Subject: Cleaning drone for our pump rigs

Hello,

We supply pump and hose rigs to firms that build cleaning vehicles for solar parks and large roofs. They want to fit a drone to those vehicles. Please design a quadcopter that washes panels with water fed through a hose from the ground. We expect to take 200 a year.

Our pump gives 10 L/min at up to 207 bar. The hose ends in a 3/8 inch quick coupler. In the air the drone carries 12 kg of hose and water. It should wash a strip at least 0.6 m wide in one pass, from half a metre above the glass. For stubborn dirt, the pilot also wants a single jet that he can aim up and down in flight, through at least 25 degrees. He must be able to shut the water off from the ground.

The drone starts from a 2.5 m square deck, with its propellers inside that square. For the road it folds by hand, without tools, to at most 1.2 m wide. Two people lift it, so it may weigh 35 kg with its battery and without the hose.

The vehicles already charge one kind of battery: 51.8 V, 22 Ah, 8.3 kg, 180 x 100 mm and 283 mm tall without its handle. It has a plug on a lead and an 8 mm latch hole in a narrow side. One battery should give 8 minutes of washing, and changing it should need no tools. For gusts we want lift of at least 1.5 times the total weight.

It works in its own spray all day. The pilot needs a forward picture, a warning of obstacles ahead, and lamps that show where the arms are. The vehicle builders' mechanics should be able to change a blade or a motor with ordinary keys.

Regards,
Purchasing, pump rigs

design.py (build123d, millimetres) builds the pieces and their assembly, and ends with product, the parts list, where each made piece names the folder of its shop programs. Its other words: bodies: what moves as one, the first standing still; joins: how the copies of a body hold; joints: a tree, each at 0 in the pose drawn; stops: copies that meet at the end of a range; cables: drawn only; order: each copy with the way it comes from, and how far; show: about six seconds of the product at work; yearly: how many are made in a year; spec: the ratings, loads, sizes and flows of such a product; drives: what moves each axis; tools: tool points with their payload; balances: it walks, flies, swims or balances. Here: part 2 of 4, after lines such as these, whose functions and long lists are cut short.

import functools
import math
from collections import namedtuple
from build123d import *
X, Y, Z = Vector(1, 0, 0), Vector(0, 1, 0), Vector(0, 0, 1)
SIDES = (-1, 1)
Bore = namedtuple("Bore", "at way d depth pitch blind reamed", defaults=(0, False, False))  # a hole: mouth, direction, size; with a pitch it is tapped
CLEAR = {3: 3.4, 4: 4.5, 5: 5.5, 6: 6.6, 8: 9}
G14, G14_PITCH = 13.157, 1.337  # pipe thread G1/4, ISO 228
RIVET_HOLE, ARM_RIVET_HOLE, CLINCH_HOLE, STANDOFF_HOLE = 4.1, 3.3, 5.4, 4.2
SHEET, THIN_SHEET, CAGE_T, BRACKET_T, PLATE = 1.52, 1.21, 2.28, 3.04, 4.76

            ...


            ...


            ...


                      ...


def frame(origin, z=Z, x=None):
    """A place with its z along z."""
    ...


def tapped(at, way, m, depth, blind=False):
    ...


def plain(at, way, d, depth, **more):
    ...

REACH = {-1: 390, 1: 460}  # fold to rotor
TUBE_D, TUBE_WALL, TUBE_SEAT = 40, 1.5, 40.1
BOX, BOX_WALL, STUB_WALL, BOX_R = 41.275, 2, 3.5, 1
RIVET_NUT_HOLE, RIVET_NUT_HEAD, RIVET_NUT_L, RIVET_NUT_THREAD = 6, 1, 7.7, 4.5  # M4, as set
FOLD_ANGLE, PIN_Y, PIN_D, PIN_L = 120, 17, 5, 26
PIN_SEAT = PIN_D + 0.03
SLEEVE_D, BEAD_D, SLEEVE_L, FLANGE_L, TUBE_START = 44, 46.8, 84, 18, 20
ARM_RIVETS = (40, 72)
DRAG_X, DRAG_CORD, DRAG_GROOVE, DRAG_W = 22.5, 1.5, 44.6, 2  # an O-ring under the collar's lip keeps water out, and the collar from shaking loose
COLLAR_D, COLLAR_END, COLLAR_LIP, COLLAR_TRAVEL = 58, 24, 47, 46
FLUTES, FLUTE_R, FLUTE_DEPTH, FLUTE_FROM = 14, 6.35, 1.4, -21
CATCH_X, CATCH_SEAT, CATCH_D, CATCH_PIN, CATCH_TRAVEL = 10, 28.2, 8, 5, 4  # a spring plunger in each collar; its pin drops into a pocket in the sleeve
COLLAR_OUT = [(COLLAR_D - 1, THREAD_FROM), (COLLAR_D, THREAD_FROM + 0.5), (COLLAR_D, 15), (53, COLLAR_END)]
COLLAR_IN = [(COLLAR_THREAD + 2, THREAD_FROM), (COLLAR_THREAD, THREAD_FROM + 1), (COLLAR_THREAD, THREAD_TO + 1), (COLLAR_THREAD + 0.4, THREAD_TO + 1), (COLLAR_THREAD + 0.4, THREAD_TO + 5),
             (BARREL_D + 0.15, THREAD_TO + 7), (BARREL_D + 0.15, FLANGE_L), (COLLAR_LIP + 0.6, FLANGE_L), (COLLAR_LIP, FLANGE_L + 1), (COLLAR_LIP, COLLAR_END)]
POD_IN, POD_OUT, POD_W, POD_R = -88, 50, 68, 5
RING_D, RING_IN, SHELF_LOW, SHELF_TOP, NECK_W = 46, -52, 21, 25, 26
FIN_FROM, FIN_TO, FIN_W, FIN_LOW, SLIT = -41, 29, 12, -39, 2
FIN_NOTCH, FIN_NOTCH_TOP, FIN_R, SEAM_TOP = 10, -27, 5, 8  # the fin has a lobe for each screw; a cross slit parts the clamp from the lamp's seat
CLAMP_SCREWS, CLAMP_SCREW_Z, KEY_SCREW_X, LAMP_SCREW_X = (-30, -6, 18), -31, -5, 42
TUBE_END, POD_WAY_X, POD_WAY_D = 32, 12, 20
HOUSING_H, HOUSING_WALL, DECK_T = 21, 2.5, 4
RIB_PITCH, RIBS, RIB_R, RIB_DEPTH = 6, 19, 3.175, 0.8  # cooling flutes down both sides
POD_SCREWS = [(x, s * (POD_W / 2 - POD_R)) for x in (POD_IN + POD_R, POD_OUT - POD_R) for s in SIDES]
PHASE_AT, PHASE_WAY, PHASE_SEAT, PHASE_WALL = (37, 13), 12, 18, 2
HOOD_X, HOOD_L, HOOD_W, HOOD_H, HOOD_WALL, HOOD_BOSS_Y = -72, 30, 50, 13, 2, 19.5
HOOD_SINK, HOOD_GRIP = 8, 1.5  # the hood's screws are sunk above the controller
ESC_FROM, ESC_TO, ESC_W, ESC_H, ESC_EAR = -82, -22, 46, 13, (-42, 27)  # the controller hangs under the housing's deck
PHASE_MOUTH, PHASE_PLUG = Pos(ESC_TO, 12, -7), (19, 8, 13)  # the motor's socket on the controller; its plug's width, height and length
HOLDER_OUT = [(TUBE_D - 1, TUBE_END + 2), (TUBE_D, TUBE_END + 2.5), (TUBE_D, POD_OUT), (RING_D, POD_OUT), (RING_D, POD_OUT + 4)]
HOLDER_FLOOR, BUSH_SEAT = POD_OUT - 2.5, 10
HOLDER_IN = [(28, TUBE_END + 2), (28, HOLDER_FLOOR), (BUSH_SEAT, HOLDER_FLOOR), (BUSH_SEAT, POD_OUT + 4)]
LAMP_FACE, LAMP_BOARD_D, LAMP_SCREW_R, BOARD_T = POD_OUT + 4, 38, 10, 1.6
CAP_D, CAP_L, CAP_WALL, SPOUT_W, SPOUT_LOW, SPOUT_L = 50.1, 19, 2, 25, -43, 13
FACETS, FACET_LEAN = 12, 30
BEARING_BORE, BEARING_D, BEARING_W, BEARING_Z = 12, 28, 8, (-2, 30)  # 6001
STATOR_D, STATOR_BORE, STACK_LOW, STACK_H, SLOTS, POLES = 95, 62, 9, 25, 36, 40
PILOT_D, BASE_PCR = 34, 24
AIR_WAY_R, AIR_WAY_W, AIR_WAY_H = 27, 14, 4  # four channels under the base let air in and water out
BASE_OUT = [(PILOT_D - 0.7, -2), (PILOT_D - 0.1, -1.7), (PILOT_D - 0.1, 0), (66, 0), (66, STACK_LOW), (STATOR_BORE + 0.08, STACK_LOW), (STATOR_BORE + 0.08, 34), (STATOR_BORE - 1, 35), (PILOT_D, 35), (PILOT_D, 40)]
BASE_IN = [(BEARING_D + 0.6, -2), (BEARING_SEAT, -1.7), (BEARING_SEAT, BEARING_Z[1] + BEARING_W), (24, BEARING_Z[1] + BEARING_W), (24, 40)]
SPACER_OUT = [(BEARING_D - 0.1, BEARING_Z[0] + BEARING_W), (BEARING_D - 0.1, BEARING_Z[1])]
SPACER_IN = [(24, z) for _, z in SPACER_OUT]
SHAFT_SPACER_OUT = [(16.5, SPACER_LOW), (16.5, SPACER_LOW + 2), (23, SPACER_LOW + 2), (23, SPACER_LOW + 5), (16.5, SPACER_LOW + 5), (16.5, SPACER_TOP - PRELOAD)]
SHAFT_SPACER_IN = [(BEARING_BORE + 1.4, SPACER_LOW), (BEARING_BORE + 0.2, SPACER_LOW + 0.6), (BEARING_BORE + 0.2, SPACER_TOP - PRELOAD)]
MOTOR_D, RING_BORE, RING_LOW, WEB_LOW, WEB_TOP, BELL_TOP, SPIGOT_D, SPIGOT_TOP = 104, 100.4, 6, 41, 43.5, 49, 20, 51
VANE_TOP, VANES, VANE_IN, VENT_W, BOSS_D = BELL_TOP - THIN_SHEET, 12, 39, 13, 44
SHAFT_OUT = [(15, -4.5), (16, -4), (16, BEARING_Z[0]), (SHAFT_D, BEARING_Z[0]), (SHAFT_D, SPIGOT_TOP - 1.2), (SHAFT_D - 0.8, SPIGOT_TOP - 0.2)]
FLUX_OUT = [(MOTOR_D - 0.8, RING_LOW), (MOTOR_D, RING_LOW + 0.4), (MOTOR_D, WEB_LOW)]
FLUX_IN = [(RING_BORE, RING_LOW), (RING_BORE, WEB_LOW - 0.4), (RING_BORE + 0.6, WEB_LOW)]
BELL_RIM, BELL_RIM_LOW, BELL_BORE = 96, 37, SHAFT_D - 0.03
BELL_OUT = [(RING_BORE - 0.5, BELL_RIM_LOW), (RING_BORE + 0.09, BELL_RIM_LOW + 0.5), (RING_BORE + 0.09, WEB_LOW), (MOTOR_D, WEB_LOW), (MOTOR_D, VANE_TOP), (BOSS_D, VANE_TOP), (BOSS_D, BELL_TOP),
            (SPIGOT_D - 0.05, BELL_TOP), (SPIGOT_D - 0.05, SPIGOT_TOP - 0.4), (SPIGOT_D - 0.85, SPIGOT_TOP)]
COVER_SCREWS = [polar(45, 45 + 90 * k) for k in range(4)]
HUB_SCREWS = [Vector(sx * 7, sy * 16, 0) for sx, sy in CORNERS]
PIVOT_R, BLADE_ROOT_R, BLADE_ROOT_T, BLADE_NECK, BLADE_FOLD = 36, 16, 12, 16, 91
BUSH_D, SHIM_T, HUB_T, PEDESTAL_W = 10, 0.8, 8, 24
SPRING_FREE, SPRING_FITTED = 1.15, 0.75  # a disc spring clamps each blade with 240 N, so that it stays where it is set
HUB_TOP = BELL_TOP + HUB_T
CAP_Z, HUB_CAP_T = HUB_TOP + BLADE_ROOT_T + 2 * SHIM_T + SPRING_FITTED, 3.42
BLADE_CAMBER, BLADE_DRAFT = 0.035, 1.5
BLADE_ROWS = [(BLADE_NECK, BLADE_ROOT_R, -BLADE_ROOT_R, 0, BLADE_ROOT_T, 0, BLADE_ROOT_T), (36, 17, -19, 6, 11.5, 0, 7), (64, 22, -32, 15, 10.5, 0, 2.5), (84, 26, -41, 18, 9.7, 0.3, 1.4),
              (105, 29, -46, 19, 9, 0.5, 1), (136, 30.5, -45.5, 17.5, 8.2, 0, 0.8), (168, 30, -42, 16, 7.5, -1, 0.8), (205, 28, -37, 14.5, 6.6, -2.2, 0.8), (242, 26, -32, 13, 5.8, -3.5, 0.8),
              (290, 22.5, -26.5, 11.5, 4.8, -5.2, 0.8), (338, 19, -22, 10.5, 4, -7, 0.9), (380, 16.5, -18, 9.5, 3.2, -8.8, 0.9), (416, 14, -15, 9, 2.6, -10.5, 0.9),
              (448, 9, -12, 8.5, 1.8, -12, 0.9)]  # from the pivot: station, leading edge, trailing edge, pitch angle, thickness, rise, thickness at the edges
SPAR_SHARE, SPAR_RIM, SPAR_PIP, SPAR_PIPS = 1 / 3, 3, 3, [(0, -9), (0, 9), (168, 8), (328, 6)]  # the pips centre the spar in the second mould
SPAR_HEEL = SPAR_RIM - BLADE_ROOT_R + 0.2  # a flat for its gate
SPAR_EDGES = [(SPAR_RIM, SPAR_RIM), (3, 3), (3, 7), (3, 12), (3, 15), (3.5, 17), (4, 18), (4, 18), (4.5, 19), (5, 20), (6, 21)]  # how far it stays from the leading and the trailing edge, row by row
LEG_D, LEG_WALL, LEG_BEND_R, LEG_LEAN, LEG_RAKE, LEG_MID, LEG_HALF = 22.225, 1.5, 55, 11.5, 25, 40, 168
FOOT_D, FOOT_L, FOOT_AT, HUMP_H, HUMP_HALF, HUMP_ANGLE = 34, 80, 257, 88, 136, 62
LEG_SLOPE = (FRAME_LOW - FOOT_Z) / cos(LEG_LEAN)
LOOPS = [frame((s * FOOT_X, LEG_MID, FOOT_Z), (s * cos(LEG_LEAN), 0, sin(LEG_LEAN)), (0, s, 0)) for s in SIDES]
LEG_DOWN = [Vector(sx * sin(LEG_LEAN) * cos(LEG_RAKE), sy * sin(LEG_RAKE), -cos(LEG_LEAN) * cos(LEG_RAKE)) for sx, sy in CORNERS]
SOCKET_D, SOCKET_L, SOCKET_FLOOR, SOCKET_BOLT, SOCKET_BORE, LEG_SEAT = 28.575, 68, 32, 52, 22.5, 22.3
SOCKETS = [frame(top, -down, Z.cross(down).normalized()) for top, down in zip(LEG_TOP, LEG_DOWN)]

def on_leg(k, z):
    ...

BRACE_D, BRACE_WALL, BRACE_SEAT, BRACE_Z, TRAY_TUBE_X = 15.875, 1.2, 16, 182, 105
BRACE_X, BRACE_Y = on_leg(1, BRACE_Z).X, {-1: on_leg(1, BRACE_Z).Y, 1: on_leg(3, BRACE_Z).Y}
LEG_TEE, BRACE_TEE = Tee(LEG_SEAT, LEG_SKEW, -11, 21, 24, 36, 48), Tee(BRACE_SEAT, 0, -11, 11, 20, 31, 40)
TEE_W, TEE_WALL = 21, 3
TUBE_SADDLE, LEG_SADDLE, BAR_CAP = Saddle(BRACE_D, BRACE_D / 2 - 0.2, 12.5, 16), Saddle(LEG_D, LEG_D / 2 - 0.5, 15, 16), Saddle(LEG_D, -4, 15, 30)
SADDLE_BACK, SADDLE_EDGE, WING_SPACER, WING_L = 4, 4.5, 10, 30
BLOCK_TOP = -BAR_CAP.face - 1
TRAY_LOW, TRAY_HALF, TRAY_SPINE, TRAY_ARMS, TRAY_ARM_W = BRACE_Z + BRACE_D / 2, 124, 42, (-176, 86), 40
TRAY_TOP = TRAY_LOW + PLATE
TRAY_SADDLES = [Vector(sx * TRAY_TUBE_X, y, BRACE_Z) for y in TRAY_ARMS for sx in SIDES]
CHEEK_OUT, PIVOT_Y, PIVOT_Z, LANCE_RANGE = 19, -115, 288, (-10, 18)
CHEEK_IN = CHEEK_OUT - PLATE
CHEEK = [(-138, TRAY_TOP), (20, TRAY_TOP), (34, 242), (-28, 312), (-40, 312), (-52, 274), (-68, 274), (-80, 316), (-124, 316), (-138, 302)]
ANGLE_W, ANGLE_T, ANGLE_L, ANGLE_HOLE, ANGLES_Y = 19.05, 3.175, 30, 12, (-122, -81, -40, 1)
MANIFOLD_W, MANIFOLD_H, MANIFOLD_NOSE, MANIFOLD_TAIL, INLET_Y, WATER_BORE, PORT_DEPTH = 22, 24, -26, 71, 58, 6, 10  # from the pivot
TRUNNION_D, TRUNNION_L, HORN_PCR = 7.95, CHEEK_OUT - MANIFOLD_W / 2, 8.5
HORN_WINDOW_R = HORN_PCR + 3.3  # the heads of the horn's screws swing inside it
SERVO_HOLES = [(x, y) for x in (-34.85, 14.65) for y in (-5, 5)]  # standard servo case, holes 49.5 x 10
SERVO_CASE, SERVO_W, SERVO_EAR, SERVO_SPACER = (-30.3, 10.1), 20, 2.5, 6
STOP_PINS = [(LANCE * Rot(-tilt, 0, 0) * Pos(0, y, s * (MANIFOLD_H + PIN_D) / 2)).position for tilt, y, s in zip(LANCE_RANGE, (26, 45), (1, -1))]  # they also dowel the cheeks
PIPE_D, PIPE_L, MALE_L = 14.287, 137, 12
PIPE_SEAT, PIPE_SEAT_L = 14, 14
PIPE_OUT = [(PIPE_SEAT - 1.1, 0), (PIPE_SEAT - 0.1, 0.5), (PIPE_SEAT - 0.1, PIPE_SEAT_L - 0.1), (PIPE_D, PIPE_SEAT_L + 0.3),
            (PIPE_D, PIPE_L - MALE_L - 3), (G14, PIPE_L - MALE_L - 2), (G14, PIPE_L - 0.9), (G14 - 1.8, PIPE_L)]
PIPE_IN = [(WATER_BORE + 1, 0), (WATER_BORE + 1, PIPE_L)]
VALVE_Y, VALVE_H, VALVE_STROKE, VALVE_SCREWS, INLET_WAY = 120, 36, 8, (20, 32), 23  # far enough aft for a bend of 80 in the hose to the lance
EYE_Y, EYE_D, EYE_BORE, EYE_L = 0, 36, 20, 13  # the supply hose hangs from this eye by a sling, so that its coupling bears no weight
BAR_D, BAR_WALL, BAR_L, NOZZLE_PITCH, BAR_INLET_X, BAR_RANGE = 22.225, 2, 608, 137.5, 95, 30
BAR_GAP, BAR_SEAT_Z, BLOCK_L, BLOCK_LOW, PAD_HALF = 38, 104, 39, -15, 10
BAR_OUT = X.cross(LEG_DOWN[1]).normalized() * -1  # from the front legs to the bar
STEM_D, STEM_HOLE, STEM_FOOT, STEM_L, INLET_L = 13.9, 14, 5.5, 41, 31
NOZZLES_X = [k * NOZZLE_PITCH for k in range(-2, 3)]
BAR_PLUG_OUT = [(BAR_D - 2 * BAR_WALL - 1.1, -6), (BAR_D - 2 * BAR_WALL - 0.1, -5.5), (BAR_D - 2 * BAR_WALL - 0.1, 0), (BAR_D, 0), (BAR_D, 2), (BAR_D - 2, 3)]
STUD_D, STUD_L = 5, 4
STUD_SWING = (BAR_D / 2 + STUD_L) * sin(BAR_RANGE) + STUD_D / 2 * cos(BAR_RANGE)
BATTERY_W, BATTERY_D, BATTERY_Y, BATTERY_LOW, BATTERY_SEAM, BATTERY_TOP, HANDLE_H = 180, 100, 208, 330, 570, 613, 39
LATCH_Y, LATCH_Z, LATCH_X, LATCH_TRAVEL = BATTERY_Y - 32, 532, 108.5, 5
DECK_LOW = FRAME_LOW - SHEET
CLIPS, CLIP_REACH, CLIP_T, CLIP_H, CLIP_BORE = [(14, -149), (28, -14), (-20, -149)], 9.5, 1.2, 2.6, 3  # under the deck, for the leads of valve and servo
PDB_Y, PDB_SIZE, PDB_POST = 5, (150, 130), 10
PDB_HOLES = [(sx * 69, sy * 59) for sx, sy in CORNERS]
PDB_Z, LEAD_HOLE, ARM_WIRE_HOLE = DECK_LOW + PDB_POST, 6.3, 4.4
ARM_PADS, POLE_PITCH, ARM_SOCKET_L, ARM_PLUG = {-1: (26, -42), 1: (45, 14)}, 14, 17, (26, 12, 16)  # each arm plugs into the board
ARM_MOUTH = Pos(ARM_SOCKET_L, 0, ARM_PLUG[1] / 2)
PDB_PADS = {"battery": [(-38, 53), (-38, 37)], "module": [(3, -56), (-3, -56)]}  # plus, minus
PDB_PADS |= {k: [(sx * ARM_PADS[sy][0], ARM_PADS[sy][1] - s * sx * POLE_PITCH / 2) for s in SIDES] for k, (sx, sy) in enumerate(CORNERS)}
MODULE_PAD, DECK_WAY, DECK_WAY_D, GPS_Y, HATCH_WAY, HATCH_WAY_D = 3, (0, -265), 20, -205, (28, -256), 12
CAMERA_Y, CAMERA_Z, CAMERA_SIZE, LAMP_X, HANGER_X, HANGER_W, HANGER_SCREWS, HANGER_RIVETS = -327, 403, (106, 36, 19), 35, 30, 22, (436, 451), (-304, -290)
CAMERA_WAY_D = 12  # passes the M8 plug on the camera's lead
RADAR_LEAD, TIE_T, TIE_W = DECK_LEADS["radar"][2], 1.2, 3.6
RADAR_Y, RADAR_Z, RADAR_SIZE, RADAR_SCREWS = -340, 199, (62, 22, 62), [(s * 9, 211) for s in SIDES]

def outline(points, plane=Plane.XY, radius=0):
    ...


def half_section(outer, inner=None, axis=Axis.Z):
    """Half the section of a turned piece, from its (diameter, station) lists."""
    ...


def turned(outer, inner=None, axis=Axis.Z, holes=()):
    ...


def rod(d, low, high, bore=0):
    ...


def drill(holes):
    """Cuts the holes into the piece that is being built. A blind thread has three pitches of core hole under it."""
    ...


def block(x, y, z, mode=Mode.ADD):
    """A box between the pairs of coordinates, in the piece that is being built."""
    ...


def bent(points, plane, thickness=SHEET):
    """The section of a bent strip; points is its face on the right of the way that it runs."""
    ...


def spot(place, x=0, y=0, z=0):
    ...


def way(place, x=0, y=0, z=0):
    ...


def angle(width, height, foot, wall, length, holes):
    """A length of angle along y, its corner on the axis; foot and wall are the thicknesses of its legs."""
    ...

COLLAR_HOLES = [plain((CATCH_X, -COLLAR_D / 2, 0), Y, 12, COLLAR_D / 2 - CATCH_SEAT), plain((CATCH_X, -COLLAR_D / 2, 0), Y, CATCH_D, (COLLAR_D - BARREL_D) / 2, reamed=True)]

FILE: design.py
def make_lock_collar():
    with BuildPart() as collar:
        revolve(half_section(COLLAR_OUT, COLLAR_IN, Axis.X), Axis.X)
        with BuildSketch(Plane.YZ.offset(FLUTE_FROM)):
            with PolarLocations(COLLAR_D / 2 - FLUTE_DEPTH + FLUTE_R, FLUTES, 180 / FLUTES):  # the catch sits between two flutes
                Circle(FLUTE_R)
        extrude(amount=COLLAR_END - FLUTE_FROM, mode=Mode.SUBTRACT)
        drill(COLLAR_HOLES)
    return collar.part


def make_arm_tube(sy):
    with BuildPart() as tube:
        with BuildSketch(Plane.YZ.offset(TUBE_START)):
            Circle(TUBE_D / 2)
            Circle(TUBE_D / 2 - TUBE_WALL, mode=Mode.SUBTRACT)
        extrude(amount=REACH[sy] + TUBE_END - TUBE_START)
        drill([plain((x, -TUBE_D / 2, 0), Y, ARM_RIVET_HOLE, TUBE_D) for x in ARM_RIVETS] + [plain((REACH[sy] + KEY_SCREW_X, -TUBE_D / 2, 0), Y, 4.1, TUBE_D)])
        drill([plain((REACH[sy] + POD_WAY_X, 0, TUBE_D / 2), -Z, POD_WAY_D + 0.5, 8)])
    return tube.part


# ================================================================ pod
def clamp_section():
    """The extrusion; its slit is sawn afterwards."""
    with BuildSketch() as section:
        Circle(RING_D / 2)
        for width, low, high in ((POD_W, SHELF_LOW, SHELF_TOP), (NECK_W, 0, SHELF_LOW), (FIN_W, FIN_LOW, 0)):
            with Locations((0, (low + high) / 2)):
                Rectangle(width, high - low)
        Circle(TUBE_SEAT / 2, mode=Mode.SUBTRACT)
    return section.sketch


CLAMP_HOLES = ([plain((x, y, SHELF_TOP), -Z, CLEAR[4], SHELF_TOP - SHELF_LOW) for x, y in POD_SCREWS] + [plain((POD_WAY_X, 0, SHELF_TOP), -Z, POD_WAY_D, 9, reamed=True)]
               + [plain((x, -FIN_W / 2, CLAMP_SCREW_Z), Y, CLEAR[4], FIN_W / 2) for x in CLAMP_SCREWS] + [tapped((x, FIN_W / 2, CLAMP_SCREW_Z), -Y, 4, FIN_W / 2) for x in CLAMP_SCREWS]
               + [tapped((KEY_SCREW_X, s * RING_D / 2, 0), Y * -s, 4, 4) for s in SIDES] + [plain((LAMP_SCREW_X, s * RING_D / 2, 0), Y * -s, CLEAR[4], 4) for s in SIDES])


def make_pod_clamp():
    with BuildPart() as clamp:
        extrude(Plane.YZ.offset(POD_IN) * clamp_section(), amount=POD_OUT - POD_IN)
        fillet([e for e in clamp.edges().filter_by(Axis.Z) if abs(e.center().Y) > POD_W / 2 - 1], POD_R)
        block((POD_IN, RING_IN), (-30, 30), (FIN_LOW, SHELF_LOW), Mode.SUBTRACT)
        for ends in ((RING_IN, FIN_FROM), (FIN_TO, POD_OUT)):
            block(ends, (-10, 10), (FIN_LOW, -RING_D / 2), Mode.SUBTRACT)
        with BuildSketch(Plane.XZ):
            with Locations(*[((a + b) / 2, FIN_LOW) for a, b in zip(CLAMP_SCREWS, CLAMP_SCREWS[1:])]):
                SlotOverall(2 * (FIN_NOTCH_TOP - FIN_LOW), FIN_NOTCH, rotation=90)
        extrude(amount=FIN_W / 2, both=True, mode=Mode.SUBTRACT)
        fillet(clamp.edges().filter_by(Axis.Y).group_by(Axis.Z)[0], FIN_R)
        block((FIN_TO, FIN_TO + SLIT), (-30, 30), (FIN_LOW, SEAM_TOP), Mode.SUBTRACT)
        block((RING_IN, POD_OUT), (-SLIT / 2, SLIT / 2), (FIN_LOW, 0), Mode.SUBTRACT)
        drill(CLAMP_HOLES)
    return clamp.part


BASE_SCREWS = [polar(BASE_PCR, 45 + 90 * k) for k in range(4)]
HOUSING_HOLES = ([hole for x, y in POD_SCREWS for hole in (plain((x, y, -HOUSING_H), Z, CLEAR[4], HOUSING_H - 10), tapped((x, y, 0), -Z, 4, 10))] + [plain(p, -Z, CLEAR[4], DECK_T) for p in BASE_SCREWS]
                 + [hole for s in SIDES for hole in (plain((HOOD_X, s * HOOD_BOSS_Y, 0), -Z, 3.2, DECK_T), tapped((ESC_EAR[0], s * ESC_EAR[1], 0), -Z, 3, DECK_T))] + [plain(PHASE_AT, -Z, PHASE_WAY, DECK_T)])
HOUSING_SEATS = [plain((0, 0, 0), -Z, PILOT_D, -BEARING_Z[0]), plain(PHASE_AT, -Z, PHASE_SEAT, DECK_T - PHASE_WALL)] + [plain((HOOD_X, s * HOOD_BOSS_Y, -DECK_T), Z, HOOD_SINK, DECK_T - HOOD_GRIP) for s in SIDES]
RIBS_X, RIB_Y = [(POD_IN + POD_OUT) / 2 + RIB_PITCH * (n - RIBS // 2) for n in range(RIBS)], POD_W / 2 + RIB_R - RIB_DEPTH


def make_controller_housing():
    middle = (POD_IN + POD_OUT) / 2
    with BuildPart() as housing:
        with BuildSketch():
            with Locations((middle, 0)):
                RectangleRounded(POD_OUT - POD_IN, POD_W, POD_R)
            with Locations(*[(x, s * RIB_Y) for x in RIBS_X for s in SIDES]):
                Circle(RIB_R, mode=Mode.SUBTRACT)
        extrude(amount=-HOUSING_H)
        with BuildSketch(Plane.XY.offset(-DECK_T)) as pocket:
            with Locations((middle, 0)):
                Rectangle(POD_OUT - POD_IN - 2 * HOUSING_WALL, POD_W - 2 * HOUSING_WALL)
            with Locations(*POD_SCREWS):
                Rectangle(2 * POD_R, 2 * POD_R, mode=Mode.SUBTRACT)
            fillet(pocket.vertices(), 3.5)
        extrude(amount=DECK_T - HOUSING_H, mode=Mode.SUBTRACT)
        with BuildSketch():  # ways for the shaft's head and the capacitors
            Circle(12)
            with Locations((HOOD_X, 0)):
                RectangleRounded(16, 28, 5)
        extrude(amount=-DECK_T, mode=Mode.SUBTRACT)
        drill(HOUSING_HOLES + HOUSING_SEATS)
    return housing.part


def hood_body(inset):
    with BuildPart() as body:
        with BuildSketch():
            RectangleRounded(HOOD_L - 2 * inset, HOOD_W - 2 * inset, 5 - inset)
        extrude(amount=HOOD_H - inset, taper=1.5)
        fillet(body.edges().group_by(Axis.Z)[-1], 3 - inset)
    return body.part


def make_capacitor_hood():
    with BuildPart() as hood:
        add(hood_body(0))
        add(hood_body(HOOD_WALL), mode=Mode.SUBTRACT)
        with Locations(*[(0, s * HOOD_BOSS_Y) for s in SIDES]):  # screw bosses
            Cone(2.8, 3.1, HOOD_H - 1, align=(Align.CENTER, Align.CENTER, Align.MIN))
            Cone(1.25, 1.05, HOOD_H - 3, align=(Align.CENTER, Align.CENTER, Align.MIN), mode=Mode.SUBTRACT)
        for s in SIDES:
            block((-0.6, 0.6), (s * (HOOD_BOSS_Y + 2), s * (HOOD_W / 2 - 1.2)), (0, HOOD_H - 1.5))
    return hood.part


HOLDER_HOLES = [tapped((LAMP_SCREW_X, s * TUBE_D / 2, 0), Y * -s, 4, 7) for s in SIDES] + [tapped((LAMP_FACE, s * LAMP_SCREW_R, 0), -X, 3, LAMP_FACE - HOLDER_FLOOR) for s in SIDES]


def make_lamp_holder():
    return turned(HOLDER_OUT, HOLDER_IN, Axis.X, HOLDER_HOLES)


def cap_body(inset):
    """The lamp's dome along z: a short seat, a drafted wall and a crown of twelve facets."""
    d, high, shoulder = CAP_D - 2 * inset, CAP_L - inset, 10.5 - inset * 0.3
    with BuildPart() as dome:
        revolve(half_section([(d, 0), (d, 3), (d - 0.8, shoulder), (d - 6, high - 3), (d - 22 + inset, high)]), Axis.Z)
        with BuildSketch():
            RegularPolygon(d / 2 - 1.4 + shoulder * tan(FACET_LEAN), FACETS, major_radius=False, rotation=180 / FACETS)
        extrude(amount=CAP_L + 1, taper=FACET_LEAN, mode=Mode.INTERSECT)
    return dome.part


def spout_body(inset):
    with BuildPart() as spout:
        with BuildSketch():
            with Locations((0, (SPOUT_LOW - 12) / 2)):
                RectangleRounded(SPOUT_W - 2 * inset, -SPOUT_LOW - 12 - 2 * inset, 8 - inset)
        extrude(amount=SPOUT_L - inset, taper=2)
        fillet(spout.edges().group_by(Axis.Z)[-1], 5 - inset)
    return spout.part


def make_lamp_cap():
    with BuildPart() as cap:
        add(spout_body(0))
        add(spout_body(CAP_WALL) - turned([(CAP_D, 0), (CAP_D + 0.5, SPOUT_L)]), mode=Mode.SUBTRACT)
        add(cap_body(0))
        add(cap_body(CAP_WALL), mode=Mode.SUBTRACT)
    return cap.part


def make_lamp_board():
    return turned([(LAMP_BOARD_D, 0), (LAMP_BOARD_D, BOARD_T)], holes=[plain((s * LAMP_SCREW_R, 0, BOARD_T), -Z, 3.2, BOARD_T) for s in SIDES])


# ================================================================ motor and propeller
BASE_HOLES = [tapped(p, Z, 4, 10, blind=True) for p in BASE_SCREWS] + [plain(polar(BASE_PCR, 90 * k + s * 15), Z, 10, 35) for k in range(4) for s in SIDES]
SHAFT_HOLE = tapped((0, 0, SHAFT_OUT[-1][1]), -Z, 6, 13, blind=True)


def make_motor_base():
    with BuildPart() as base:
        revolve(half_section(BASE_OUT, BASE_IN), Axis.Z)
        with BuildSketch():
            with PolarLocations(AIR_WAY_R + 5, 4):
                SlotCenterToCenter(10, AIR_WAY_W)
        extrude(amount=AIR_WAY_H, mode=Mode.SUBTRACT)
        drill(BASE_HOLES)
    return base.part


def make_bearing_spacer():
    return turned(SPACER_OUT, SPACER_IN)


def make_shaft_spacer():
    return turned(SHAFT_SPACER_OUT, SHAFT_SPACER_IN)


def make_motor_shaft():
    return turned(SHAFT_OUT, holes=[SHAFT_HOLE])


def make_flux_ring():
    return turned(FLUX_OUT, FLUX_IN)


BELL_HOLES = ([tapped(p + Z * BELL_TOP, -Z, 4, BELL_TOP - WEB_LOW) for p in HUB_SCREWS] + [tapped(p + Z * VANE_TOP, -Z, 3, VANE_TOP - WEB_LOW) for p in COVER_SCREWS]
              + [plain(polar(30.5, 60 * k, WEB_TOP), -Z, 13, WEB_TOP - WEB_LOW) for k in range(6)])
BELL_HUB_LOW = BEARING_Z[1] + BEARING_W


def make_bell():
    with BuildPart() as bell:
        revolve(half_section(BELL_OUT, [(BELL_BORE, BELL_RIM_LOW), (BELL_BORE, SPIGOT_TOP)]), Axis.Z)
        add(turned([(BELL_RIM, BELL_RIM_LOW), (BELL_RIM, WEB_LOW)], [(0, BELL_RIM_LOW), (0, BELL_HUB_LOW), (16, BELL_HUB_LOW), (16, WEB_LOW)]), mode=Mode.SUBTRACT)
        with BuildSketch(Plane.XY.offset(WEB_TOP)):  # cooling vanes and the rim's vents
            Circle(VANE_IN)
            with PolarLocations(MOTOR_D / 2 - 8, VANES):
                Rectangle(20, VENT_W)
            Circle(BOSS_D / 2, mode=Mode.SUBTRACT)
        extrude(amount=VANE_TOP - WEB_TOP, mode=Mode.SUBTRACT)
        drill(BELL_HOLES)
    return bell.part


def make_bell_cover():
    return turned([(MOTOR_D, 0), (MOTOR_D, THIN_SHEET)], [(BOSS_D + 0.4, 0), (BOSS_D + 0.4, THIN_SHEET)], holes=[plain(p, Z, CLEAR[3], THIN_SHEET) for p in COVER_SCREWS])


HUB_HOLES = [plain(p + Z * HUB_TOP, -Z, CLEAR[4], HUB_T) for p in HUB_SCREWS] + [tapped((s * PIVOT_R, 0, HUB_TOP), -Z, 6, HUB_T) for s in SIDES] + [plain((0, 0, CAP_Z), -Z, SPIGOT_D, CAP_Z - BELL_TOP, reamed=True)]


def make_hub():
    with BuildPart() as hub:
        with BuildSketch(Plane.XY.offset(BELL_TOP)) as plan:
            SlotCenterToCenter(2 * PIVOT_R, 2 * BLADE_ROOT_R)
            Circle(BOSS_D / 2)
            fillet([v for v in plan.vertices() if abs(v.X) < PIVOT_R - 1 and abs(v.Y) > 1], 7)
        extrude(amount=HUB_T)
        with BuildSketch(Plane.XY.offset(HUB_TOP)):  # the pedestal stops the folded blades
            Rectangle(2 * (PIVOT_R - BLADE_ROOT_R - 0.25), PEDESTAL_W)
        extrude(amount=CAP_Z - HUB_TOP)
        drill(HUB_HOLES)
    return hub.part


def make_hub_cap():
    with BuildPart() as cap:
        with BuildSketch():
            SlotCenterToCenter(2 * PIVOT_R, PEDESTAL_W)
            with GridLocations(2 * PIVOT_R, 0, 2, 1):
                Circle(6.2 / 2, mode=Mode.SUBTRACT)
        extrude(amount=HUB_CAP_T)
    return cap.part


BUSH_OUT = [(BUSH_D - 0.6, HUB_TOP), (BUSH_D, HUB_TOP + 0.3), (BUSH_D, CAP_Z - 0.3), (BUSH_D - 0.6, CAP_Z)]
BUSH_IN = [(6.1, HUB_TOP), (6.1, CAP_Z)]


def make_blade_bush():
    return turned(BUSH_OUT, BUSH_IN)


def aerofoil(row, side, hand, edges=(0, 0)):
    """Points from leading to trailing edge on the back (side 1), the face (-1) or the mean line (0) of a blade; they stay short of both by edges."""
    x, lead, trail, pitch, thick, rise, land = row
    chord, points = lead - trail, []
    camber, first, last = BLADE_CAMBER * chord * min(pitch / 8, 1), edges[0] / chord, 1 - edges[1] / chord
    for part in (0, 0.04, 0.14, 0.32, 0.55, 0.8, 1):
        u = first + (last - first) * part
        y, full = lead - chord * u + abs(side) * land * (part - 0.5) * tan(BLADE_DRAFT), u**0.5 * (1 - u) ** 1.2 / 0.357
        points.append(Vector(x, hand * y, rise + y * tan(pitch) + 4 * camber * u * (1 - u) + side * (land + (thick - land) * full) / 2))
    return points


def chordwise(points):
    return Edge.make_spline(points, parameters=[0, 0.08, 0.2, 0.38, 0.58, 0.8, 1])


def blade_rows(spar):
    return list(zip(BLADE_ROWS, SPAR_EDGES if spar else [(0, 0)] * len(BLADE_ROWS)))


def blade_body(hand, spar=False):
    """A whole blade, or its spar; hand 1 turns anticlockwise, seen from above. The shank grows out of the eye with no step."""
    (share, radius), sections = (SPAR_SHARE, BLADE_ROOT_R - SPAR_RIM) if spar else (1, BLADE_ROOT_R), []
    for row, edges in blade_rows(spar):
        back, mean, face = (aerofoil(row, side, hand, edges) for side in (share, 0, -share))
        trailing, leading = (back[-1], mean[-1], face[-1]), (face[0], mean[0], back[0])
        sections.append(Face(Wire([chordwise(back), *map(Edge.make_line, trailing, trailing[1:]), chordwise(face), *map(Edge.make_line, leading, leading[1:])])))
    with BuildPart() as body:
        with BuildSketch():
            Circle(radius)
            Rectangle(2 * BLADE_NECK, 2 * radius, align=(Align.MIN, Align.CENTER))
        extrude(amount=share * BLADE_ROOT_T / 2, both=True, taper=BLADE_DRAFT)
        split(bisect_by=Plane.YZ.offset(BLADE_NECK), keep=Keep.BOTTOM)
        if spar:
            split(bisect_by=Plane.YZ.offset(SPAR_HEEL))
        loft(sections)
    return body.part


def spar_pips(hand):
    with BuildPart() as pips:
        with Locations(*[(x, hand * y) for x, y in SPAR_PIPS]):
            Cylinder(SPAR_PIP / 2, 3 * BLADE_ROOT_T)
    return pips.part


BLADE_EYE = plain((0, 0, BLADE_ROOT_T / 2), -Z, BUSH_D + 0.2, BLADE_ROOT_T + 1)


def blade_spar(hand):
    with BuildPart() as spar:
        add(spar_pips(hand))
        add(blade_body(hand), mode=Mode.INTERSECT)
        add(blade_body(hand, spar=True))
        drill([BLADE_EYE])
    return spar.part


def blade(hand):
    with BuildPart() as skin:
        add(blade_body(hand))
        add(spar_pips(hand), mode=Mode.SUBTRACT)
        add(blade_body(hand, spar=True), mode=Mode.SUBTRACT)
        drill([BLADE_EYE])
    return skin.part


def make_anticlockwise_spar():
    return blade_spar(1)


def make_clockwise_spar():
    return blade_spar(-1)


def make_anticlockwise_blade():
    return blade(1)


def make_clockwise_blade():
    return blade(-1)


# ================================================================ landing gear
LEG_RISE = LEG_SLOPE - SOCKET_FLOOR * cos(LEG_RAKE)
LEG_HALF_PATH = [(LEG_HALF + SOCKET_FLOOR * sin(LEG_RAKE), LEG_RISE), (LEG_HALF + LEG_SLOPE * tan(LEG_RAKE), 0), (HUMP_HALF + HUMP_H / tan(HUMP_ANGLE), 0), (HUMP_HALF, HUMP_H)]
LEG_PATH = LEG_HALF_PATH + [(-u, v) for u, v in LEG_HALF_PATH[::-1]]
LEG_HOLES = [plain(spot(place, -LEG_D / 2, 0, -SOCKET_BOLT), way(place, 1), CLEAR[5], LEG_D) for place in (LOOPS[1].inverse() * SOCKETS[k] for k in (1, 3))]


def make_leg_loop():
    with BuildPart() as leg:
        with BuildLine() as path:
            FilletPolyline(*LEG_PATH, radius=LEG_BEND_R)
        with BuildSketch(Plane((*LEG_PATH[0], 0), z_dir=Vector(LEG_PATH[1]) - Vector(LEG_PATH[0]))):
            Circle(LEG_D / 2)
            Circle(LEG_D / 2 - LEG_WALL, mode=Mode.SUBTRACT)
        sweep(path=path.line)
        drill(LEG_HOLES)
    return leg.part


SOCKET_SEAT = way(SOCKETS[1].inverse(), z=1)  # the way that the mitred face looks
SOCKET_HOLES = [plain((0, 0, -SOCKET_L), Z, SOCKET_BORE, SOCKET_L - SOCKET_FLOOR), plain((-SOCKET_D / 2, 0, -SOCKET_BOLT), X, CLEAR[5], SOCKET_D), tapped((0, 0, 0), -SOCKET_SEAT, 8, 16, blind=True)]


def make_leg_socket():
    with BuildPart() as socket:
        add(rod(SOCKET_D, -SOCKET_L, 10))
        split(bisect_by=Plane((0, 0, 0), z_dir=-SOCKET_SEAT))
        drill(SOCKET_HOLES)
    return socket.part


def make_foot():
    return rod(FOOT_D, -FOOT_L / 2, FOOT_L / 2, LEG_D)


def tube_holes(length, bolt):
    return [plain((0, BRACE_D / 2, s * (length / 2 - bolt)), -Y, CLEAR[4], BRACE_D) for s in SIDES]


BRACE_L, TRAY_TUBE_L = 2 * (BRACE_X - LEG_TEE.floor - 0.3), BRACE_Y[1] - BRACE_Y[-1] - 2 * (BRACE_TEE.floor + 0.3)
BRACE_HOLES, TRAY_TUBE_HOLES = tube_holes(BRACE_L, LEG_TEE.bolt - LEG_TEE.floor - 0.3), tube_holes(TRAY_TUBE_L, BRACE_TEE.bolt - BRACE_TEE.floor - 0.3)


def thin_tube(length, holes):
    return turned([(BRACE_D, s * length / 2) for s in SIDES], [(BRACE_D - 2 * BRACE_WALL, s * length / 2) for s in SIDES], holes=holes)


def make_brace():
    return thin_tube(BRACE_L, BRACE_HOLES)


def make_tray_tube():
    return thin_tube(TRAY_TUBE_L, TRAY_TUBE_HOLES)


def tee_section(tee):
    with BuildSketch() as section:
        Circle(tee.bore / 2 + TEE_WALL)
        Rectangle(tee.end, TEE_W, align=(Align.MIN, Align.CENTER))
        fillet([v for v in section.vertices() if 0 < v.X < tee.bore / 2 + TEE_WALL - 1], 6)
        Circle(tee.bore / 2, mode=Mode.SUBTRACT)
        Rectangle(tee.end, SLIT, align=(Align.MIN, Align.CENTER), mode=Mode.SUBTRACT)
    return section.sketch


def tee_way(tee):
    return Vector(cos(tee.skew), 0, sin(tee.skew))


def tee_screws(tee):
    return [tee_way(tee) * s for s in (tee.bore / 2 + 6.5, tee.bolt)]


def tee_holes(tee):
    return [plain(p + Y * TEE_W / 2, -Y, CLEAR[4], TEE_W) for p in tee_screws(tee)]


def tee_clamp(tee):
    with BuildPart() as clamp:
        extrude(Plane.XY.offset(tee.low) * tee_section(tee), amount=tee.high - tee.low)
        drill([plain(tee_way(tee) * (tee.end + 3), -tee_way(tee), BRACE_SEAT, tee.end + 3 - tee.floor)] + tee_holes(tee))
    return clamp.part


def make_leg_tee():
    return tee_clamp(LEG_TEE)


def make_brace_tee():
    return tee_clamp(BRACE_TEE)


def saddle_section(saddle):
    """The tube lies along z; the saddle is open toward +y."""
    back = saddle.bore / 2 + SADDLE_BACK
    with BuildSketch() as section:
        with Locations((0, (saddle.face - back) / 2)):
            RectangleRounded(2 * (saddle.pitch + SADDLE_EDGE), back + saddle.face, 1.5)
        Circle(saddle.bore / 2 + 0.02, mode=Mode.SUBTRACT)
        Rectangle(saddle.bore + 0.04, 20, align=(Align.CENTER, Align.MIN), mode=Mode.SUBTRACT)
    return section.sketch


def saddle_holes(saddle):
    if saddle is TUBE_SADDLE:
        return [tapped((s * saddle.pitch, saddle.face, 0), -Y, 4, 11, blind=True) for s in SIDES]
    return [plain((s * saddle.pitch, saddle.face, 0), -Y, CLEAR[4], saddle.face + saddle.bore / 2 + SADDLE_BACK) for s in SIDES]

def saddle_clamp(saddle):
    with BuildPart() as clamp:
        extrude(saddle_section(saddle), amount=saddle.length / 2, both=True)
        drill(saddle_holes(saddle))
        if saddle is BAR_CAP:  # the slot's ends stop the bar
            with BuildSketch(Plane.XZ):
                SlotOverall(2 * STUD_SWING, STUD_D + 0.6)
            extrude(amount=20, mode=Mode.SUBTRACT)
    return clamp.part


def make_tube_saddle():
    return saddle_clamp(TUBE_SADDLE)


def make_leg_saddle():
    return saddle_clamp(LEG_SADDLE)


def make_bar_cap():
    return saddle_clamp(BAR_CAP)


# ================================================================ tray and lance holder
TRAY_HOLES = [tapped((s * (CHEEK_OUT + ANGLE_HOLE), y, PLATE), -Z, 4, PLATE) for s in SIDES for y in ANGLES_Y]
TRAY_SCREWS = [p + X * (s * TUBE_SADDLE.pitch) for p in TRAY_SADDLES for s in SIDES]


def make_tray():
    with BuildPart() as tray:
        with BuildSketch() as plan:
            with Locations(*[(0, y) for y in TRAY_ARMS]):
                Rectangle(2 * TRAY_HALF, TRAY_ARM_W)
            with Locations((0, sum(TRAY_ARMS) / 2)):
                Rectangle(2 * TRAY_SPINE, TRAY_ARMS[1] - TRAY_ARMS[0])
            with Locations((0, VALVE_Y)):  # the valve's tongue
                Rectangle(48, 44)
            fillet([v for v in plan.vertices() if abs(v.X) < TRAY_HALF - 1 and v.Y > TRAY_ARMS[1]], 12)
            fillet([v for v in plan.vertices() if abs(v.X) < TRAY_HALF - 1 and v.Y < TRAY_ARMS[1]], 20)
            fillet([v for v in plan.vertices() if abs(v.X) > TRAY_HALF - 1], 5)
            with Locations(*[(p.X, p.Y) for p in TRAY_SCREWS], *[(0, VALVE_Y - y) for y in VALVE_SCREWS]):
                Circle(CLEAR[4] / 2, mode=Mode.SUBTRACT)
            with Locations((0, VALVE_Y)):
                Circle(INLET_WAY / 2, mode=Mode.SUBTRACT)
            with Locations((0, EYE_Y)):
                Circle(CLEAR[6] / 2, mode=Mode.SUBTRACT)
            with Locations((0, -94)):
                SlotOverall(102, 18, rotation=90, mode=Mode.SUBTRACT)
        extrude(amount=PLATE)
        drill(TRAY_HOLES)
    return tray.part


def cheek_holes(servo):
    holes = [tapped((y, TRAY_TOP + ANGLE_HOLE, PLATE), -Z, 4, PLATE) for y in ANGLES_Y] + [plain((p.Y, p.Z, PLATE), -Z, PIN_SEAT, PLATE, reamed=True) for p in STOP_PINS]
    if servo:
        return holes + [tapped((PIVOT_Y + y, PIVOT_Z + x, PLATE), -Z, 4, PLATE) for x, y in SERVO_HOLES]
    return holes + [plain((PIVOT_Y, PIVOT_Z, PLATE), -Z, BUSH_SEAT, PLATE, reamed=True)]


def cheek(servo):
    with BuildPart() as plate:
        extrude(outline(CHEEK, radius=5), amount=PLATE, dir=Z)
        drill(cheek_holes(servo))
        if servo:  # window for the servo's case
            with BuildSketch():
                with Locations((PIVOT_Y, PIVOT_Z + sum(SERVO_CASE) / 2)):
                    RectangleRounded(SERVO_W + 1, SERVO_CASE[1] - SERVO_CASE[0] + 0.8, 1)
                with Locations((PIVOT_Y, PIVOT_Z)):
                    Circle(HORN_WINDOW_R)
            extrude(amount=PLATE, mode=Mode.SUBTRACT)
    return plate.part


def make_servo_cheek():
    return cheek(True)


def make_pivot_cheek():
    return cheek(False)


ANGLE_HOLES = [plain((ANGLE_HOLE, 0, ANGLE_T), -Z, CLEAR[4], ANGLE_T), plain((ANGLE_T, 0, ANGLE_HOLE), -X, CLEAR[4], ANGLE_T)]


def make_cheek_angle():
    return angle(ANGLE_W, ANGLE_W, ANGLE_T, ANGLE_T, ANGLE_L, ANGLE_HOLES)


MANIFOLD_TOP = MANIFOLD_H / 2 + 6
MANIFOLD_HOLES = ([plain((0, INLET_Y, MANIFOLD_TOP), -Z, WATER_BORE, MANIFOLD_TOP), plain((0, MANIFOLD_NOSE, 0), Y, 9, INLET_Y + 3 - MANIFOLD_NOSE),
                   plain((0, MANIFOLD_NOSE, 0), Y, PIPE_SEAT, PIPE_SEAT_L + 0.5), Bore(Vector(0, INLET_Y, MANIFOLD_TOP), -Z, G14, PORT_DEPTH, G14_PITCH, True)]
                  + [tapped((-MANIFOLD_W / 2, 0, s * HORN_PCR), X, 3, 7, blind=True) for s in SIDES])


def make_manifold():
    side = [(MANIFOLD_NOSE, -MANIFOLD_H / 2), (MANIFOLD_TAIL, -MANIFOLD_H / 2), (MANIFOLD_TAIL, MANIFOLD_TOP), (INLET_Y - 13, MANIFOLD_TOP), (INLET_Y - 24, MANIFOLD_H / 2), (MANIFOLD_NOSE, MANIFOLD_H / 2)]
    with BuildPart() as manifold:
        extrude(outline(side, Plane.YZ, 2), amount=MANIFOLD_W / 2, both=True)
        with BuildSketch(Plane.YZ.offset(MANIFOLD_W / 2)):  # trunnion
            Circle(TRUNNION_D / 2)
        extrude(amount=TRUNNION_L)
        with BuildSketch(Plane.YZ.offset(MANIFOLD_W / 2)):
            Circle(7)
        extrude(amount=CHEEK_IN - MANIFOLD_W / 2 - 1.2)
        drill(MANIFOLD_HOLES)
        add(frame((0, MANIFOLD_NOSE + PIPE_SEAT_L + 0.5, 0), Y) * turned([(PIPE_SEAT, 0), (4, (PIPE_SEAT - 4) / 2 / tan(59))]), mode=Mode.SUBTRACT)  # the socket's coned floor
    return manifold.part


def make_lance_pipe():
    return turned(PIPE_OUT, PIPE_IN)


# ================================================================ spray bar
BAR_HOLES = [plain((x, 0, -BAR_D / 2), Z, STEM_HOLE, BAR_D / 2 - 4) for x in NOZZLES_X] + [plain((BAR_INLET_X, 0, BAR_D / 2), -Z, STEM_HOLE, BAR_D / 2 - 4)]


def make_spray_bar():
    return turned([(BAR_D, s * BAR_L / 2) for s in SIDES], [(BAR_D - 2 * BAR_WALL, s * BAR_L / 2) for s in SIDES], Axis.X, BAR_HOLES)


def stem_profile(length):
    """A stem welded into the bar, with a G1/4 end."""
    return [(STEM_D, 0), (STEM_D, length - MALE_L - 3), (G14, length - MALE_L - 2), (G14, length - 0.9), (G14 - 1.8, length)], [(WATER_BORE, 0), (WATER_BORE, length)]


def make_nozzle_stem():
    return turned(*stem_profile(STEM_L))


def make_inlet_stem():
    return turned(*stem_profile(INLET_L))


def make_bar_plug():
    return turned(BAR_PLUG_OUT)


PAD = BAR_OUT * (LEG_D / 2 - BAR_GAP)  # the block's face on the leg, from the bar's axis
PAD_UP = BAR_OUT.cross(X)
LEG_SADDLES = [frame(on_leg(k, BAR_SEAT_Z), LEG_DOWN[k], BAR_OUT.cross(LEG_DOWN[k])) for k in (0, 1)]


def block_section():
    front, top, low = -BAR_CAP.pitch - SADDLE_EDGE, PAD + PAD_UP * PAD_HALF, PAD - PAD_UP * PAD_HALF
    with BuildSketch() as section:
        add(outline([(front, BLOCK_LOW), (8, BLOCK_LOW), (low.Y, low.Z), (top.Y, top.Z), (-front, BLOCK_TOP), (front, BLOCK_TOP)]))
        heel, *corners = section.vertices().sort_by_distance((8, BLOCK_LOW, 0))
        fillet(corners, 1.5)
        fillet(section.vertices().sort_by_distance(heel)[0], 10)
        Circle(BAR_D / 2 + 0.02, mode=Mode.SUBTRACT)
        Rectangle(BAR_D + 0.04, 20, align=(Align.CENTER, Align.MIN), mode=Mode.SUBTRACT)
    return section.sketch


def block_holes(k):
    return [tapped((0, s * BAR_CAP.pitch, BLOCK_TOP), -Z, 4, 10, blind=True) for s in SIDES] + [tapped(PAD + way(LEG_SADDLES[k], s * LEG_SADDLE.pitch), BAR_OUT, 4, 10, blind=True) for s in SIDES]


def bar_block(k):
    with BuildPart() as piece:
        extrude(Plane.YZ * block_section(), amount=BLOCK_L / 2, both=True)
        drill(block_holes(k))
    return piece.part


def make_left_bar_block():
    return bar_block(0)


def make_right_bar_block():
    return bar_block(1)


# ================================================================ sensor brackets and boards
RADAR_SECTION = [(RADAR_Y, RADAR_Z + 22), (RADAR_Y, TRAY_LOW), (BRACE_Y[-1] + 20, TRAY_LOW)]
RADAR_BRACKET_W = 38


def make_radar_bracket():
    with BuildPart() as bracket:
        extrude(bent(RADAR_SECTION, Plane.YZ, BRACKET_T), amount=RADAR_BRACKET_W / 2, both=True)
        drill([plain((x, RADAR_Y, z), Y, CLEAR[4], BRACKET_T) for x, z in RADAR_SCREWS] + [plain((0, BRACE_Y[-1] + s * TUBE_SADDLE.pitch, TRAY_LOW), Z, CLEAR[4], BRACKET_T) for s in SIDES])
    return bracket.part


HANGER_SECTION = [(HANGER_RIVETS[-1] + 7, DECK_LOW), (CAMERA_Y + SHEET, DECK_LOW), (CAMERA_Y + SHEET, HANGER_SCREWS[0] - 7)]


def make_camera_hanger():
    with BuildPart() as hanger:
        extrude(bent(HANGER_SECTION, Plane.YZ, BRACKET_T), amount=HANGER_W / 2, both=True)
        drill([plain((0, y, DECK_LOW), -Z, RIVET_HOLE, BRACKET_T) for y in HANGER_RIVETS] + [plain((0, CAMERA_Y + SHEET, z), Y, CLINCH_HOLE, BRACKET_T) for z in HANGER_SCREWS])
    return hanger.part


CAMERA_SCREWS = [(s * 20, CAMERA_Z) for s in SIDES]


def make_camera_plate():
    half = [(44, CAMERA_Z - 17), (56, CAMERA_Z - 2), (56, CAMERA_Z + 10), (42, CAMERA_Z + 36), (42, DECK_LOW - 3), (19, DECK_LOW - 3)]
    with BuildPart() as plate:
        extrude(outline(half + [(0, CAMERA_Z + 28)] + [(-x, z) for x, z in half[::-1]], radius=4), amount=SHEET, dir=Z)
        drill([plain((x, z, SHEET), -Z, CLEAR[4], SHEET) for x, z in CAMERA_SCREWS + [(s * HANGER_X, z) for s in SIDES for z in HANGER_SCREWS]] + [plain((0, CAMERA_Z, SHEET), -Z, CAMERA_WAY_D, SHEET)])
    return plate.part


def make_distribution_board():
    with BuildPart() as board:
        with BuildSketch():
            Rectangle(*PDB_SIZE)
            for spots, d in ((PDB_HOLES, 3.2), (PDB_PADS["battery"], LEAD_HOLE), ([p for k in range(4) for p in PDB_PADS[k]], ARM_WIRE_HOLE), (PDB_PADS["module"], 2.2)):
                with Locations(*spots):
                    Circle(d / 2, mode=Mode.SUBTRACT)
        extrude(amount=BOARD_T)
    return board.part


def make_module_pad():
    with BuildPart() as pad:
        block((-15, 15), (-13, 13), (0, MODULE_PAD))
    return pad.part


# ================================================================ bought parts
HEADS = {"ISO7380": {3: (5.7, 1.65, 2), 4: (7.6, 2.2, 2.5), 5: (9.5, 2.75, 3), 6: (10.5, 3.3, 4), 8: (14, 4.4, 5)}, "ISO4762": {4: (7, 4, 3), 5: (8.5, 5, 4), 6: (10, 6, 5)}}  # diameter, height, key


def hexagon(af, low, high, mode=Mode.ADD):
    extrude(outline([tuple(polar(af / 2 / cos(30), 60 * k))[:2] for k in range(6)], Plane.XY.offset(low)), amount=high - low, dir=Z, mode=mode)


@functools.cache
def make_screw(name):
    standard, size = name.split(" M")
    m, length = map(int, size.split("x"))
    d, high, key = HEADS[standard][m]
    head = [(d, 0.15 * high), (0.88 * d, 0.45 * high), (0.45 * d, high)] if standard == "ISO7380" else [(d, high - 0.4), (d - 0.8, high)]
    with BuildPart() as screw:
        revolve(half_section([(m, -length), (m, 0), (d, 0), *head]), Axis.Z)
        hexagon(key, 0.4 * high, high, Mode.SUBTRACT)
    return screw.part


def make_tapping_screw():
    return turned([(2.9, -9.5), (2.9, 0), (5.6, 0), (5.6, 1.2), (3.5, 2.4)])


def make_lock_nut(m):
    af, flats, high = {4: (7, 3.25, 5), 5: (8, 4.7, 6.2), 6: (10, 5.2, 7)}[m]
    with BuildPart() as nut:
        hexagon(af, 0, flats)
        add(rod(af - 0.5, 0, high))
        Cylinder(m / 2, 3 * high, mode=Mode.SUBTRACT)
    return nut.part


def make_clinch_nut():
    return turned([(CLINCH_HOLE, -0.9), (CLINCH_HOLE, 0), (7.9, 0), (7.9, 2)], [(4, -0.9), (4, 2)])


def make_blind_rivet(d, grip):
    return turned([(d, -grip - d), (1.4 * d, -grip - 0.5 * d), (1.4 * d, -grip - 0.35), (d, -grip), (d, 0), (2.1 * d, 0), (2.1 * d, 0.15 * d), (0.7 * d, 0.4 * d)])


def make_rivet_nut():
    collar, body = 1.35 * RIVET_NUT_HOLE, RIVET_NUT_HOLE - 0.1
    return turned([(9, -RIVET_NUT_HEAD), (9, 0), (RIVET_NUT_HOLE, 0), (RIVET_NUT_HOLE, BOX_WALL), (collar, BOX_WALL), (collar, BOX_WALL + 1.1), (body, BOX_WALL + 1.1), (body, RIVET_NUT_L)],
                  [(4.7, -RIVET_NUT_HEAD), (4.7, RIVET_NUT_L - RIVET_NUT_THREAD), (4, RIVET_NUT_L - RIVET_NUT_THREAD), (4, RIVET_NUT_L)])


def make_dowel(length):
    return turned([(PIN_D - 1, 0), (PIN_D, 0.5), (PIN_D, length - 0.5), (PIN_D - 1, length)])


def make_rail_plug():
    """The rail's end lies on z = 0; the ribs are drawn as they sit in it."""
    bore = BOX - 2 * BOX_WALL
    with BuildPart() as plug:
        for width, low, high, mode in [(BOX, 0, 3, Mode.ADD), (bore - 2.4, -12, 0, Mode.ADD), *[(bore, z, z + 1, Mode.ADD) for z in (-4, -7, -10)], (bore - 5.6, -12, 0, Mode.SUBTRACT)]:
            with BuildSketch(Plane.XY.offset(low)):
                RectangleRounded(width, width, BOX_R)
            extrude(amount=high - low, mode=mode)
    return plug.part


def make_collar_ring():
    with BuildPart() as ring:
        Torus((DRAG_GROOVE + DRAG_CORD) / 2, DRAG_CORD / 2)
    return ring.part


def make_catch_body():
    """Its shoulder lies on z = 0, on the collar's spot face."""
    return turned([(CATCH_D, -3.3), (CATCH_D, 0), (11, 0), (11, 7)], [(CATCH_PIN + 0.1, -3.3), (CATCH_PIN + 0.1, 7)])


def make_catch_pin():
    return turned([(CATCH_PIN, -6.4), (CATCH_PIN, 7), (10, 7), (10, 9), (14, 11), (14, 17), (12, 18)])


def make_blade_spring():
    """Drawn at its free height."""
    with BuildPart() as spring:
        revolve(outline([(10, 0), (10, 0.5), (BUSH_D / 2 + 0.1, SPRING_FREE), (BUSH_D / 2 + 0.1, SPRING_FREE - 0.5)], Plane.XZ), Axis.Z)
    return spring.part


def make_hose_eye():
    with BuildPart() as eye:
        revolve(half_section([(6, -EYE_L), (6, 0), (20, 0), (20, 2.7), (4.5, 6)]), Axis.Z)
        with Locations(frame((0, 0, EYE_D / 2), Y)):
            Torus((EYE_D + EYE_BORE) / 4, (EYE_D - EYE_BORE) / 4)
    return eye.part


def make_flanged_bush(length, seat=BUSH_SEAT, flange=15):
    """Flange on z = 0, drawn as it sits in its H7 seat; free, it is a tenth larger."""
    with BuildPart() as bush:
        revolve(half_section([(seat - 0.92, 1 - length), (seat, 1.8 - length), (seat, 0), (flange, 0), (flange, 1)], [(seat - 2, 1 - length), (seat - 2, 0.7), (seat - 1.4, 1)]), Axis.Z)
        fillet(bush.edges().filter_by(GeomType.CIRCLE).group_by(Axis.Z)[-1].sort_by(SortBy.RADIUS)[-1], 0.2)
    return bush.part


def make_cable_clip():
    """It stands on z = 0, its cable along y and its rivet toward +x."""
    loop, bend, end = (CLIP_BORE + CLIP_T) / 2, 1 + CLIP_T / 2, CLIP_REACH + 5
    middle, upper = loop + CLIP_T / 2, CLIP_H - CLIP_T / 2
    fall = math.degrees(math.asin((middle - upper - bend) / (loop + bend)))
    knee = (loop + bend) * cos(fall)
    with BuildPart() as clip:
        with BuildLine(Plane.XZ) as path:
            Line((end, CLIP_T / 2), (0, CLIP_T / 2))
            CenterArc((0, middle), loop, -90, -270 - fall)
            CenterArc((knee, upper + bend), bend, 180 - fall, 90 + fall)
            Line((knee, upper), (end, upper))
        with BuildSketch(Plane((end, 0, CLIP_T / 2), Y, -X)):
            Rectangle(10, CLIP_T)
        sweep(path=path.line)
        drill([plain((CLIP_REACH, 0, CLIP_H), -Z, 4.4, CLIP_H)])
        fillet(clip.edges().filter_by(Axis.Z).group_by(Axis.X)[-1], 4)
    return clip.part


def make_cable_tie(tube):
    """Drawn round a tube along z and the radar's lead on its +x side."""
    reach = (tube + RADAR_LEAD) / 2
    leave = math.degrees(math.acos((tube - RADAR_LEAD) / 2 / reach))
    with BuildPart() as tie:
        with BuildSketch():
            for grow, mode in ((TIE_T, Mode.ADD), (0, Mode.SUBTRACT)):
                on_tube, on_lead = polar(tube / 2 + grow, leave), X * reach + polar(RADAR_LEAD / 2 + grow, leave)
                with BuildLine():
                    Polyline(on_tube, on_lead)
                    ThreePointArc(on_lead, (reach + RADAR_LEAD / 2 + grow, 0), (on_lead.X, -on_lead.Y))
                    Polyline((on_lead.X, -on_lead.Y), (on_tube.X, -on_tube.Y))
                    ThreePointArc((on_tube.X, -on_tube.Y), (-tube / 2 - grow, 0), on_tube)
                make_face(mode=mode)
        extrude(amount=TIE_W / 2, both=True)
        block((-3.2, 3.2), (tube / 2 + TIE_T / 2, tube / 2 + 4.6), (-3.1, 3.1))
    return tie.part


def make_wing_screw():
    with BuildPart() as screw:
        revolve(half_section([(4, -WING_L), (4, 0), (8, 0), (6, 4.6)]), Axis.Z)
        extrude(outline([(-3, 0.6), (3, 0.6), (10, 6), (10, 10.5), (6, 10.5), (2, 4), (-2, 4), (-6, 10.5), (-10, 10.5), (-10, 6)], Plane.XZ, 1), amount=0.8, both=True)
    return screw.part


def make_stator():
    with BuildPart() as stator:
        with BuildSketch(Plane.XY.offset(STACK_LOW)):
            Circle(STATOR_D / 2)
            Circle(STATOR_BORE / 2, mode=Mode.SUBTRACT)
            with PolarLocations(STATOR_D / 2, SLOTS, 180 / SLOTS):
                Rectangle(3, 2, mode=Mode.SUBTRACT)
        extrude(amount=STACK_H)
        with BuildSketch(Plane.XY.offset(STACK_LOW - 4)):  # coils
            with PolarLocations(40, SLOTS):
                Rectangle(11, 5.4)
        extrude(amount=STACK_H + 8)
    return stator.part


def make_magnet_ring():
    with BuildPart() as magnets:
        with BuildSketch(Plane.XY.offset(STACK_LOW)):
            Circle(RING_BORE / 2 - 0.05)
            Circle(STATOR_D / 2 + 0.5, mode=Mode.SUBTRACT)
            with PolarLocations(STATOR_D / 2 + 0.5, POLES):
                Rectangle(3, 1.2, mode=Mode.SUBTRACT)
        extrude(amount=STACK_H)
    return magnets.part


def make_bearing_outer():
    return turned([(BEARING_D - 0.6, 0), (BEARING_D, 0.3), (BEARING_D, BEARING_W - 0.3), (BEARING_D - 0.6, BEARING_W)], [(23, 0), (23, 0.3), (17.2, 0.3), (17.2, BEARING_W - 0.3), (23, BEARING_W - 0.3), (23, BEARING_W)])


def make_bearing_inner():
    return turned([(17.1, 0), (17.1, BEARING_W)], [(BEARING_BORE + 0.6, 0), (BEARING_BORE, 0.3), (BEARING_BORE, BEARING_W - 0.3), (BEARING_BORE + 0.6, BEARING_W)])


def plug_nose(place, width, high, mode=Mode.ADD):
    """The nose of a plug that goes in along -x, or its socket, in the piece that is being built. Two cut corners key it."""
    y, z = width / 2, high / 2
    extrude(outline([(-y, -z), (y - 2, -z), (y, 2 - z), (y, z - 2), (y - 2, z), (-y, z)], Plane(place.position, Y, X)), amount=8, dir=-X, mode=mode)


def keyed_plug(width, high, length):
    with BuildPart() as plug:
        with BuildSketch(Plane.YZ):
            RectangleRounded(width, high, 1.5)
        extrude(amount=length)
        plug_nose(Location(), width - 2, high - 2)
    return plug.part


def make_arm_socket():
    with BuildPart() as socket:
        block((-5, ARM_SOCKET_L), (-ARM_PLUG[0] / 2, ARM_PLUG[0] / 2), (0, ARM_PLUG[1]))
        plug_nose(ARM_MOUTH, ARM_PLUG[0] - 2, ARM_PLUG[1] - 2, Mode.SUBTRACT)
        with GridLocations(0, POLE_PITCH, 1, 2):
            Cylinder(ARM_WIRE_HOLE / 2 - 0.05, 2 * (BOARD_T + 1))
    return socket.part


def make_speed_controller():
    """Its cooling face lies on z = 0, against the housing's deck."""
    with BuildPart() as controller:
        block((ESC_FROM, ESC_TO), (-ESC_W / 2, ESC_W / 2), (-ESC_H, 0))
        block((ESC_EAR[0] - 5, ESC_EAR[0] + 5), (-ESC_EAR[1] - 3.5, ESC_EAR[1] + 3.5), (-2, 0))
        with Locations(*[(HOOD_X, s * 6.5) for s in SIDES]):
            Cylinder(5.5, 13, align=(Align.CENTER, Align.CENTER, Align.MIN))
        plug_nose(PHASE_MOUTH, PHASE_PLUG[0] - 2, PHASE_PLUG[1] - 2, Mode.SUBTRACT)
        drill([plain((ESC_EAR[0], s * ESC_EAR[1], 0), -Z, CLEAR[3], 2) for s in SIDES])
    return controller.part


def make_battery_case():
    with BuildPart() as case:
        with BuildSketch(Plane.XY.offset(BATTERY_LOW)):
            RectangleRounded(BATTERY_W, BATTERY_D, 6)
        extrude(amount=BATTERY_SEAM - BATTERY_LOW)
        chamfer(case.edges().group_by(Axis.Z)[0], 3)
        for s in SIDES:  # sunk panels
            block((-76, 76), (s * (BATTERY_D / 2 - 2), s * BATTERY_D), (BATTERY_LOW + 24, BATTERY_SEAM - 4), Mode.SUBTRACT)
            block((s * (BATTERY_W / 2 - 2), s * BATTERY_W), (-24, 24), (BATTERY_LOW + 24, BATTERY_SEAM - 4), Mode.SUBTRACT)
        drill([plain((BATTERY_W / 2, LATCH_Y - BATTERY_Y, LATCH_Z), -X, 8, 6)])
    return case.part
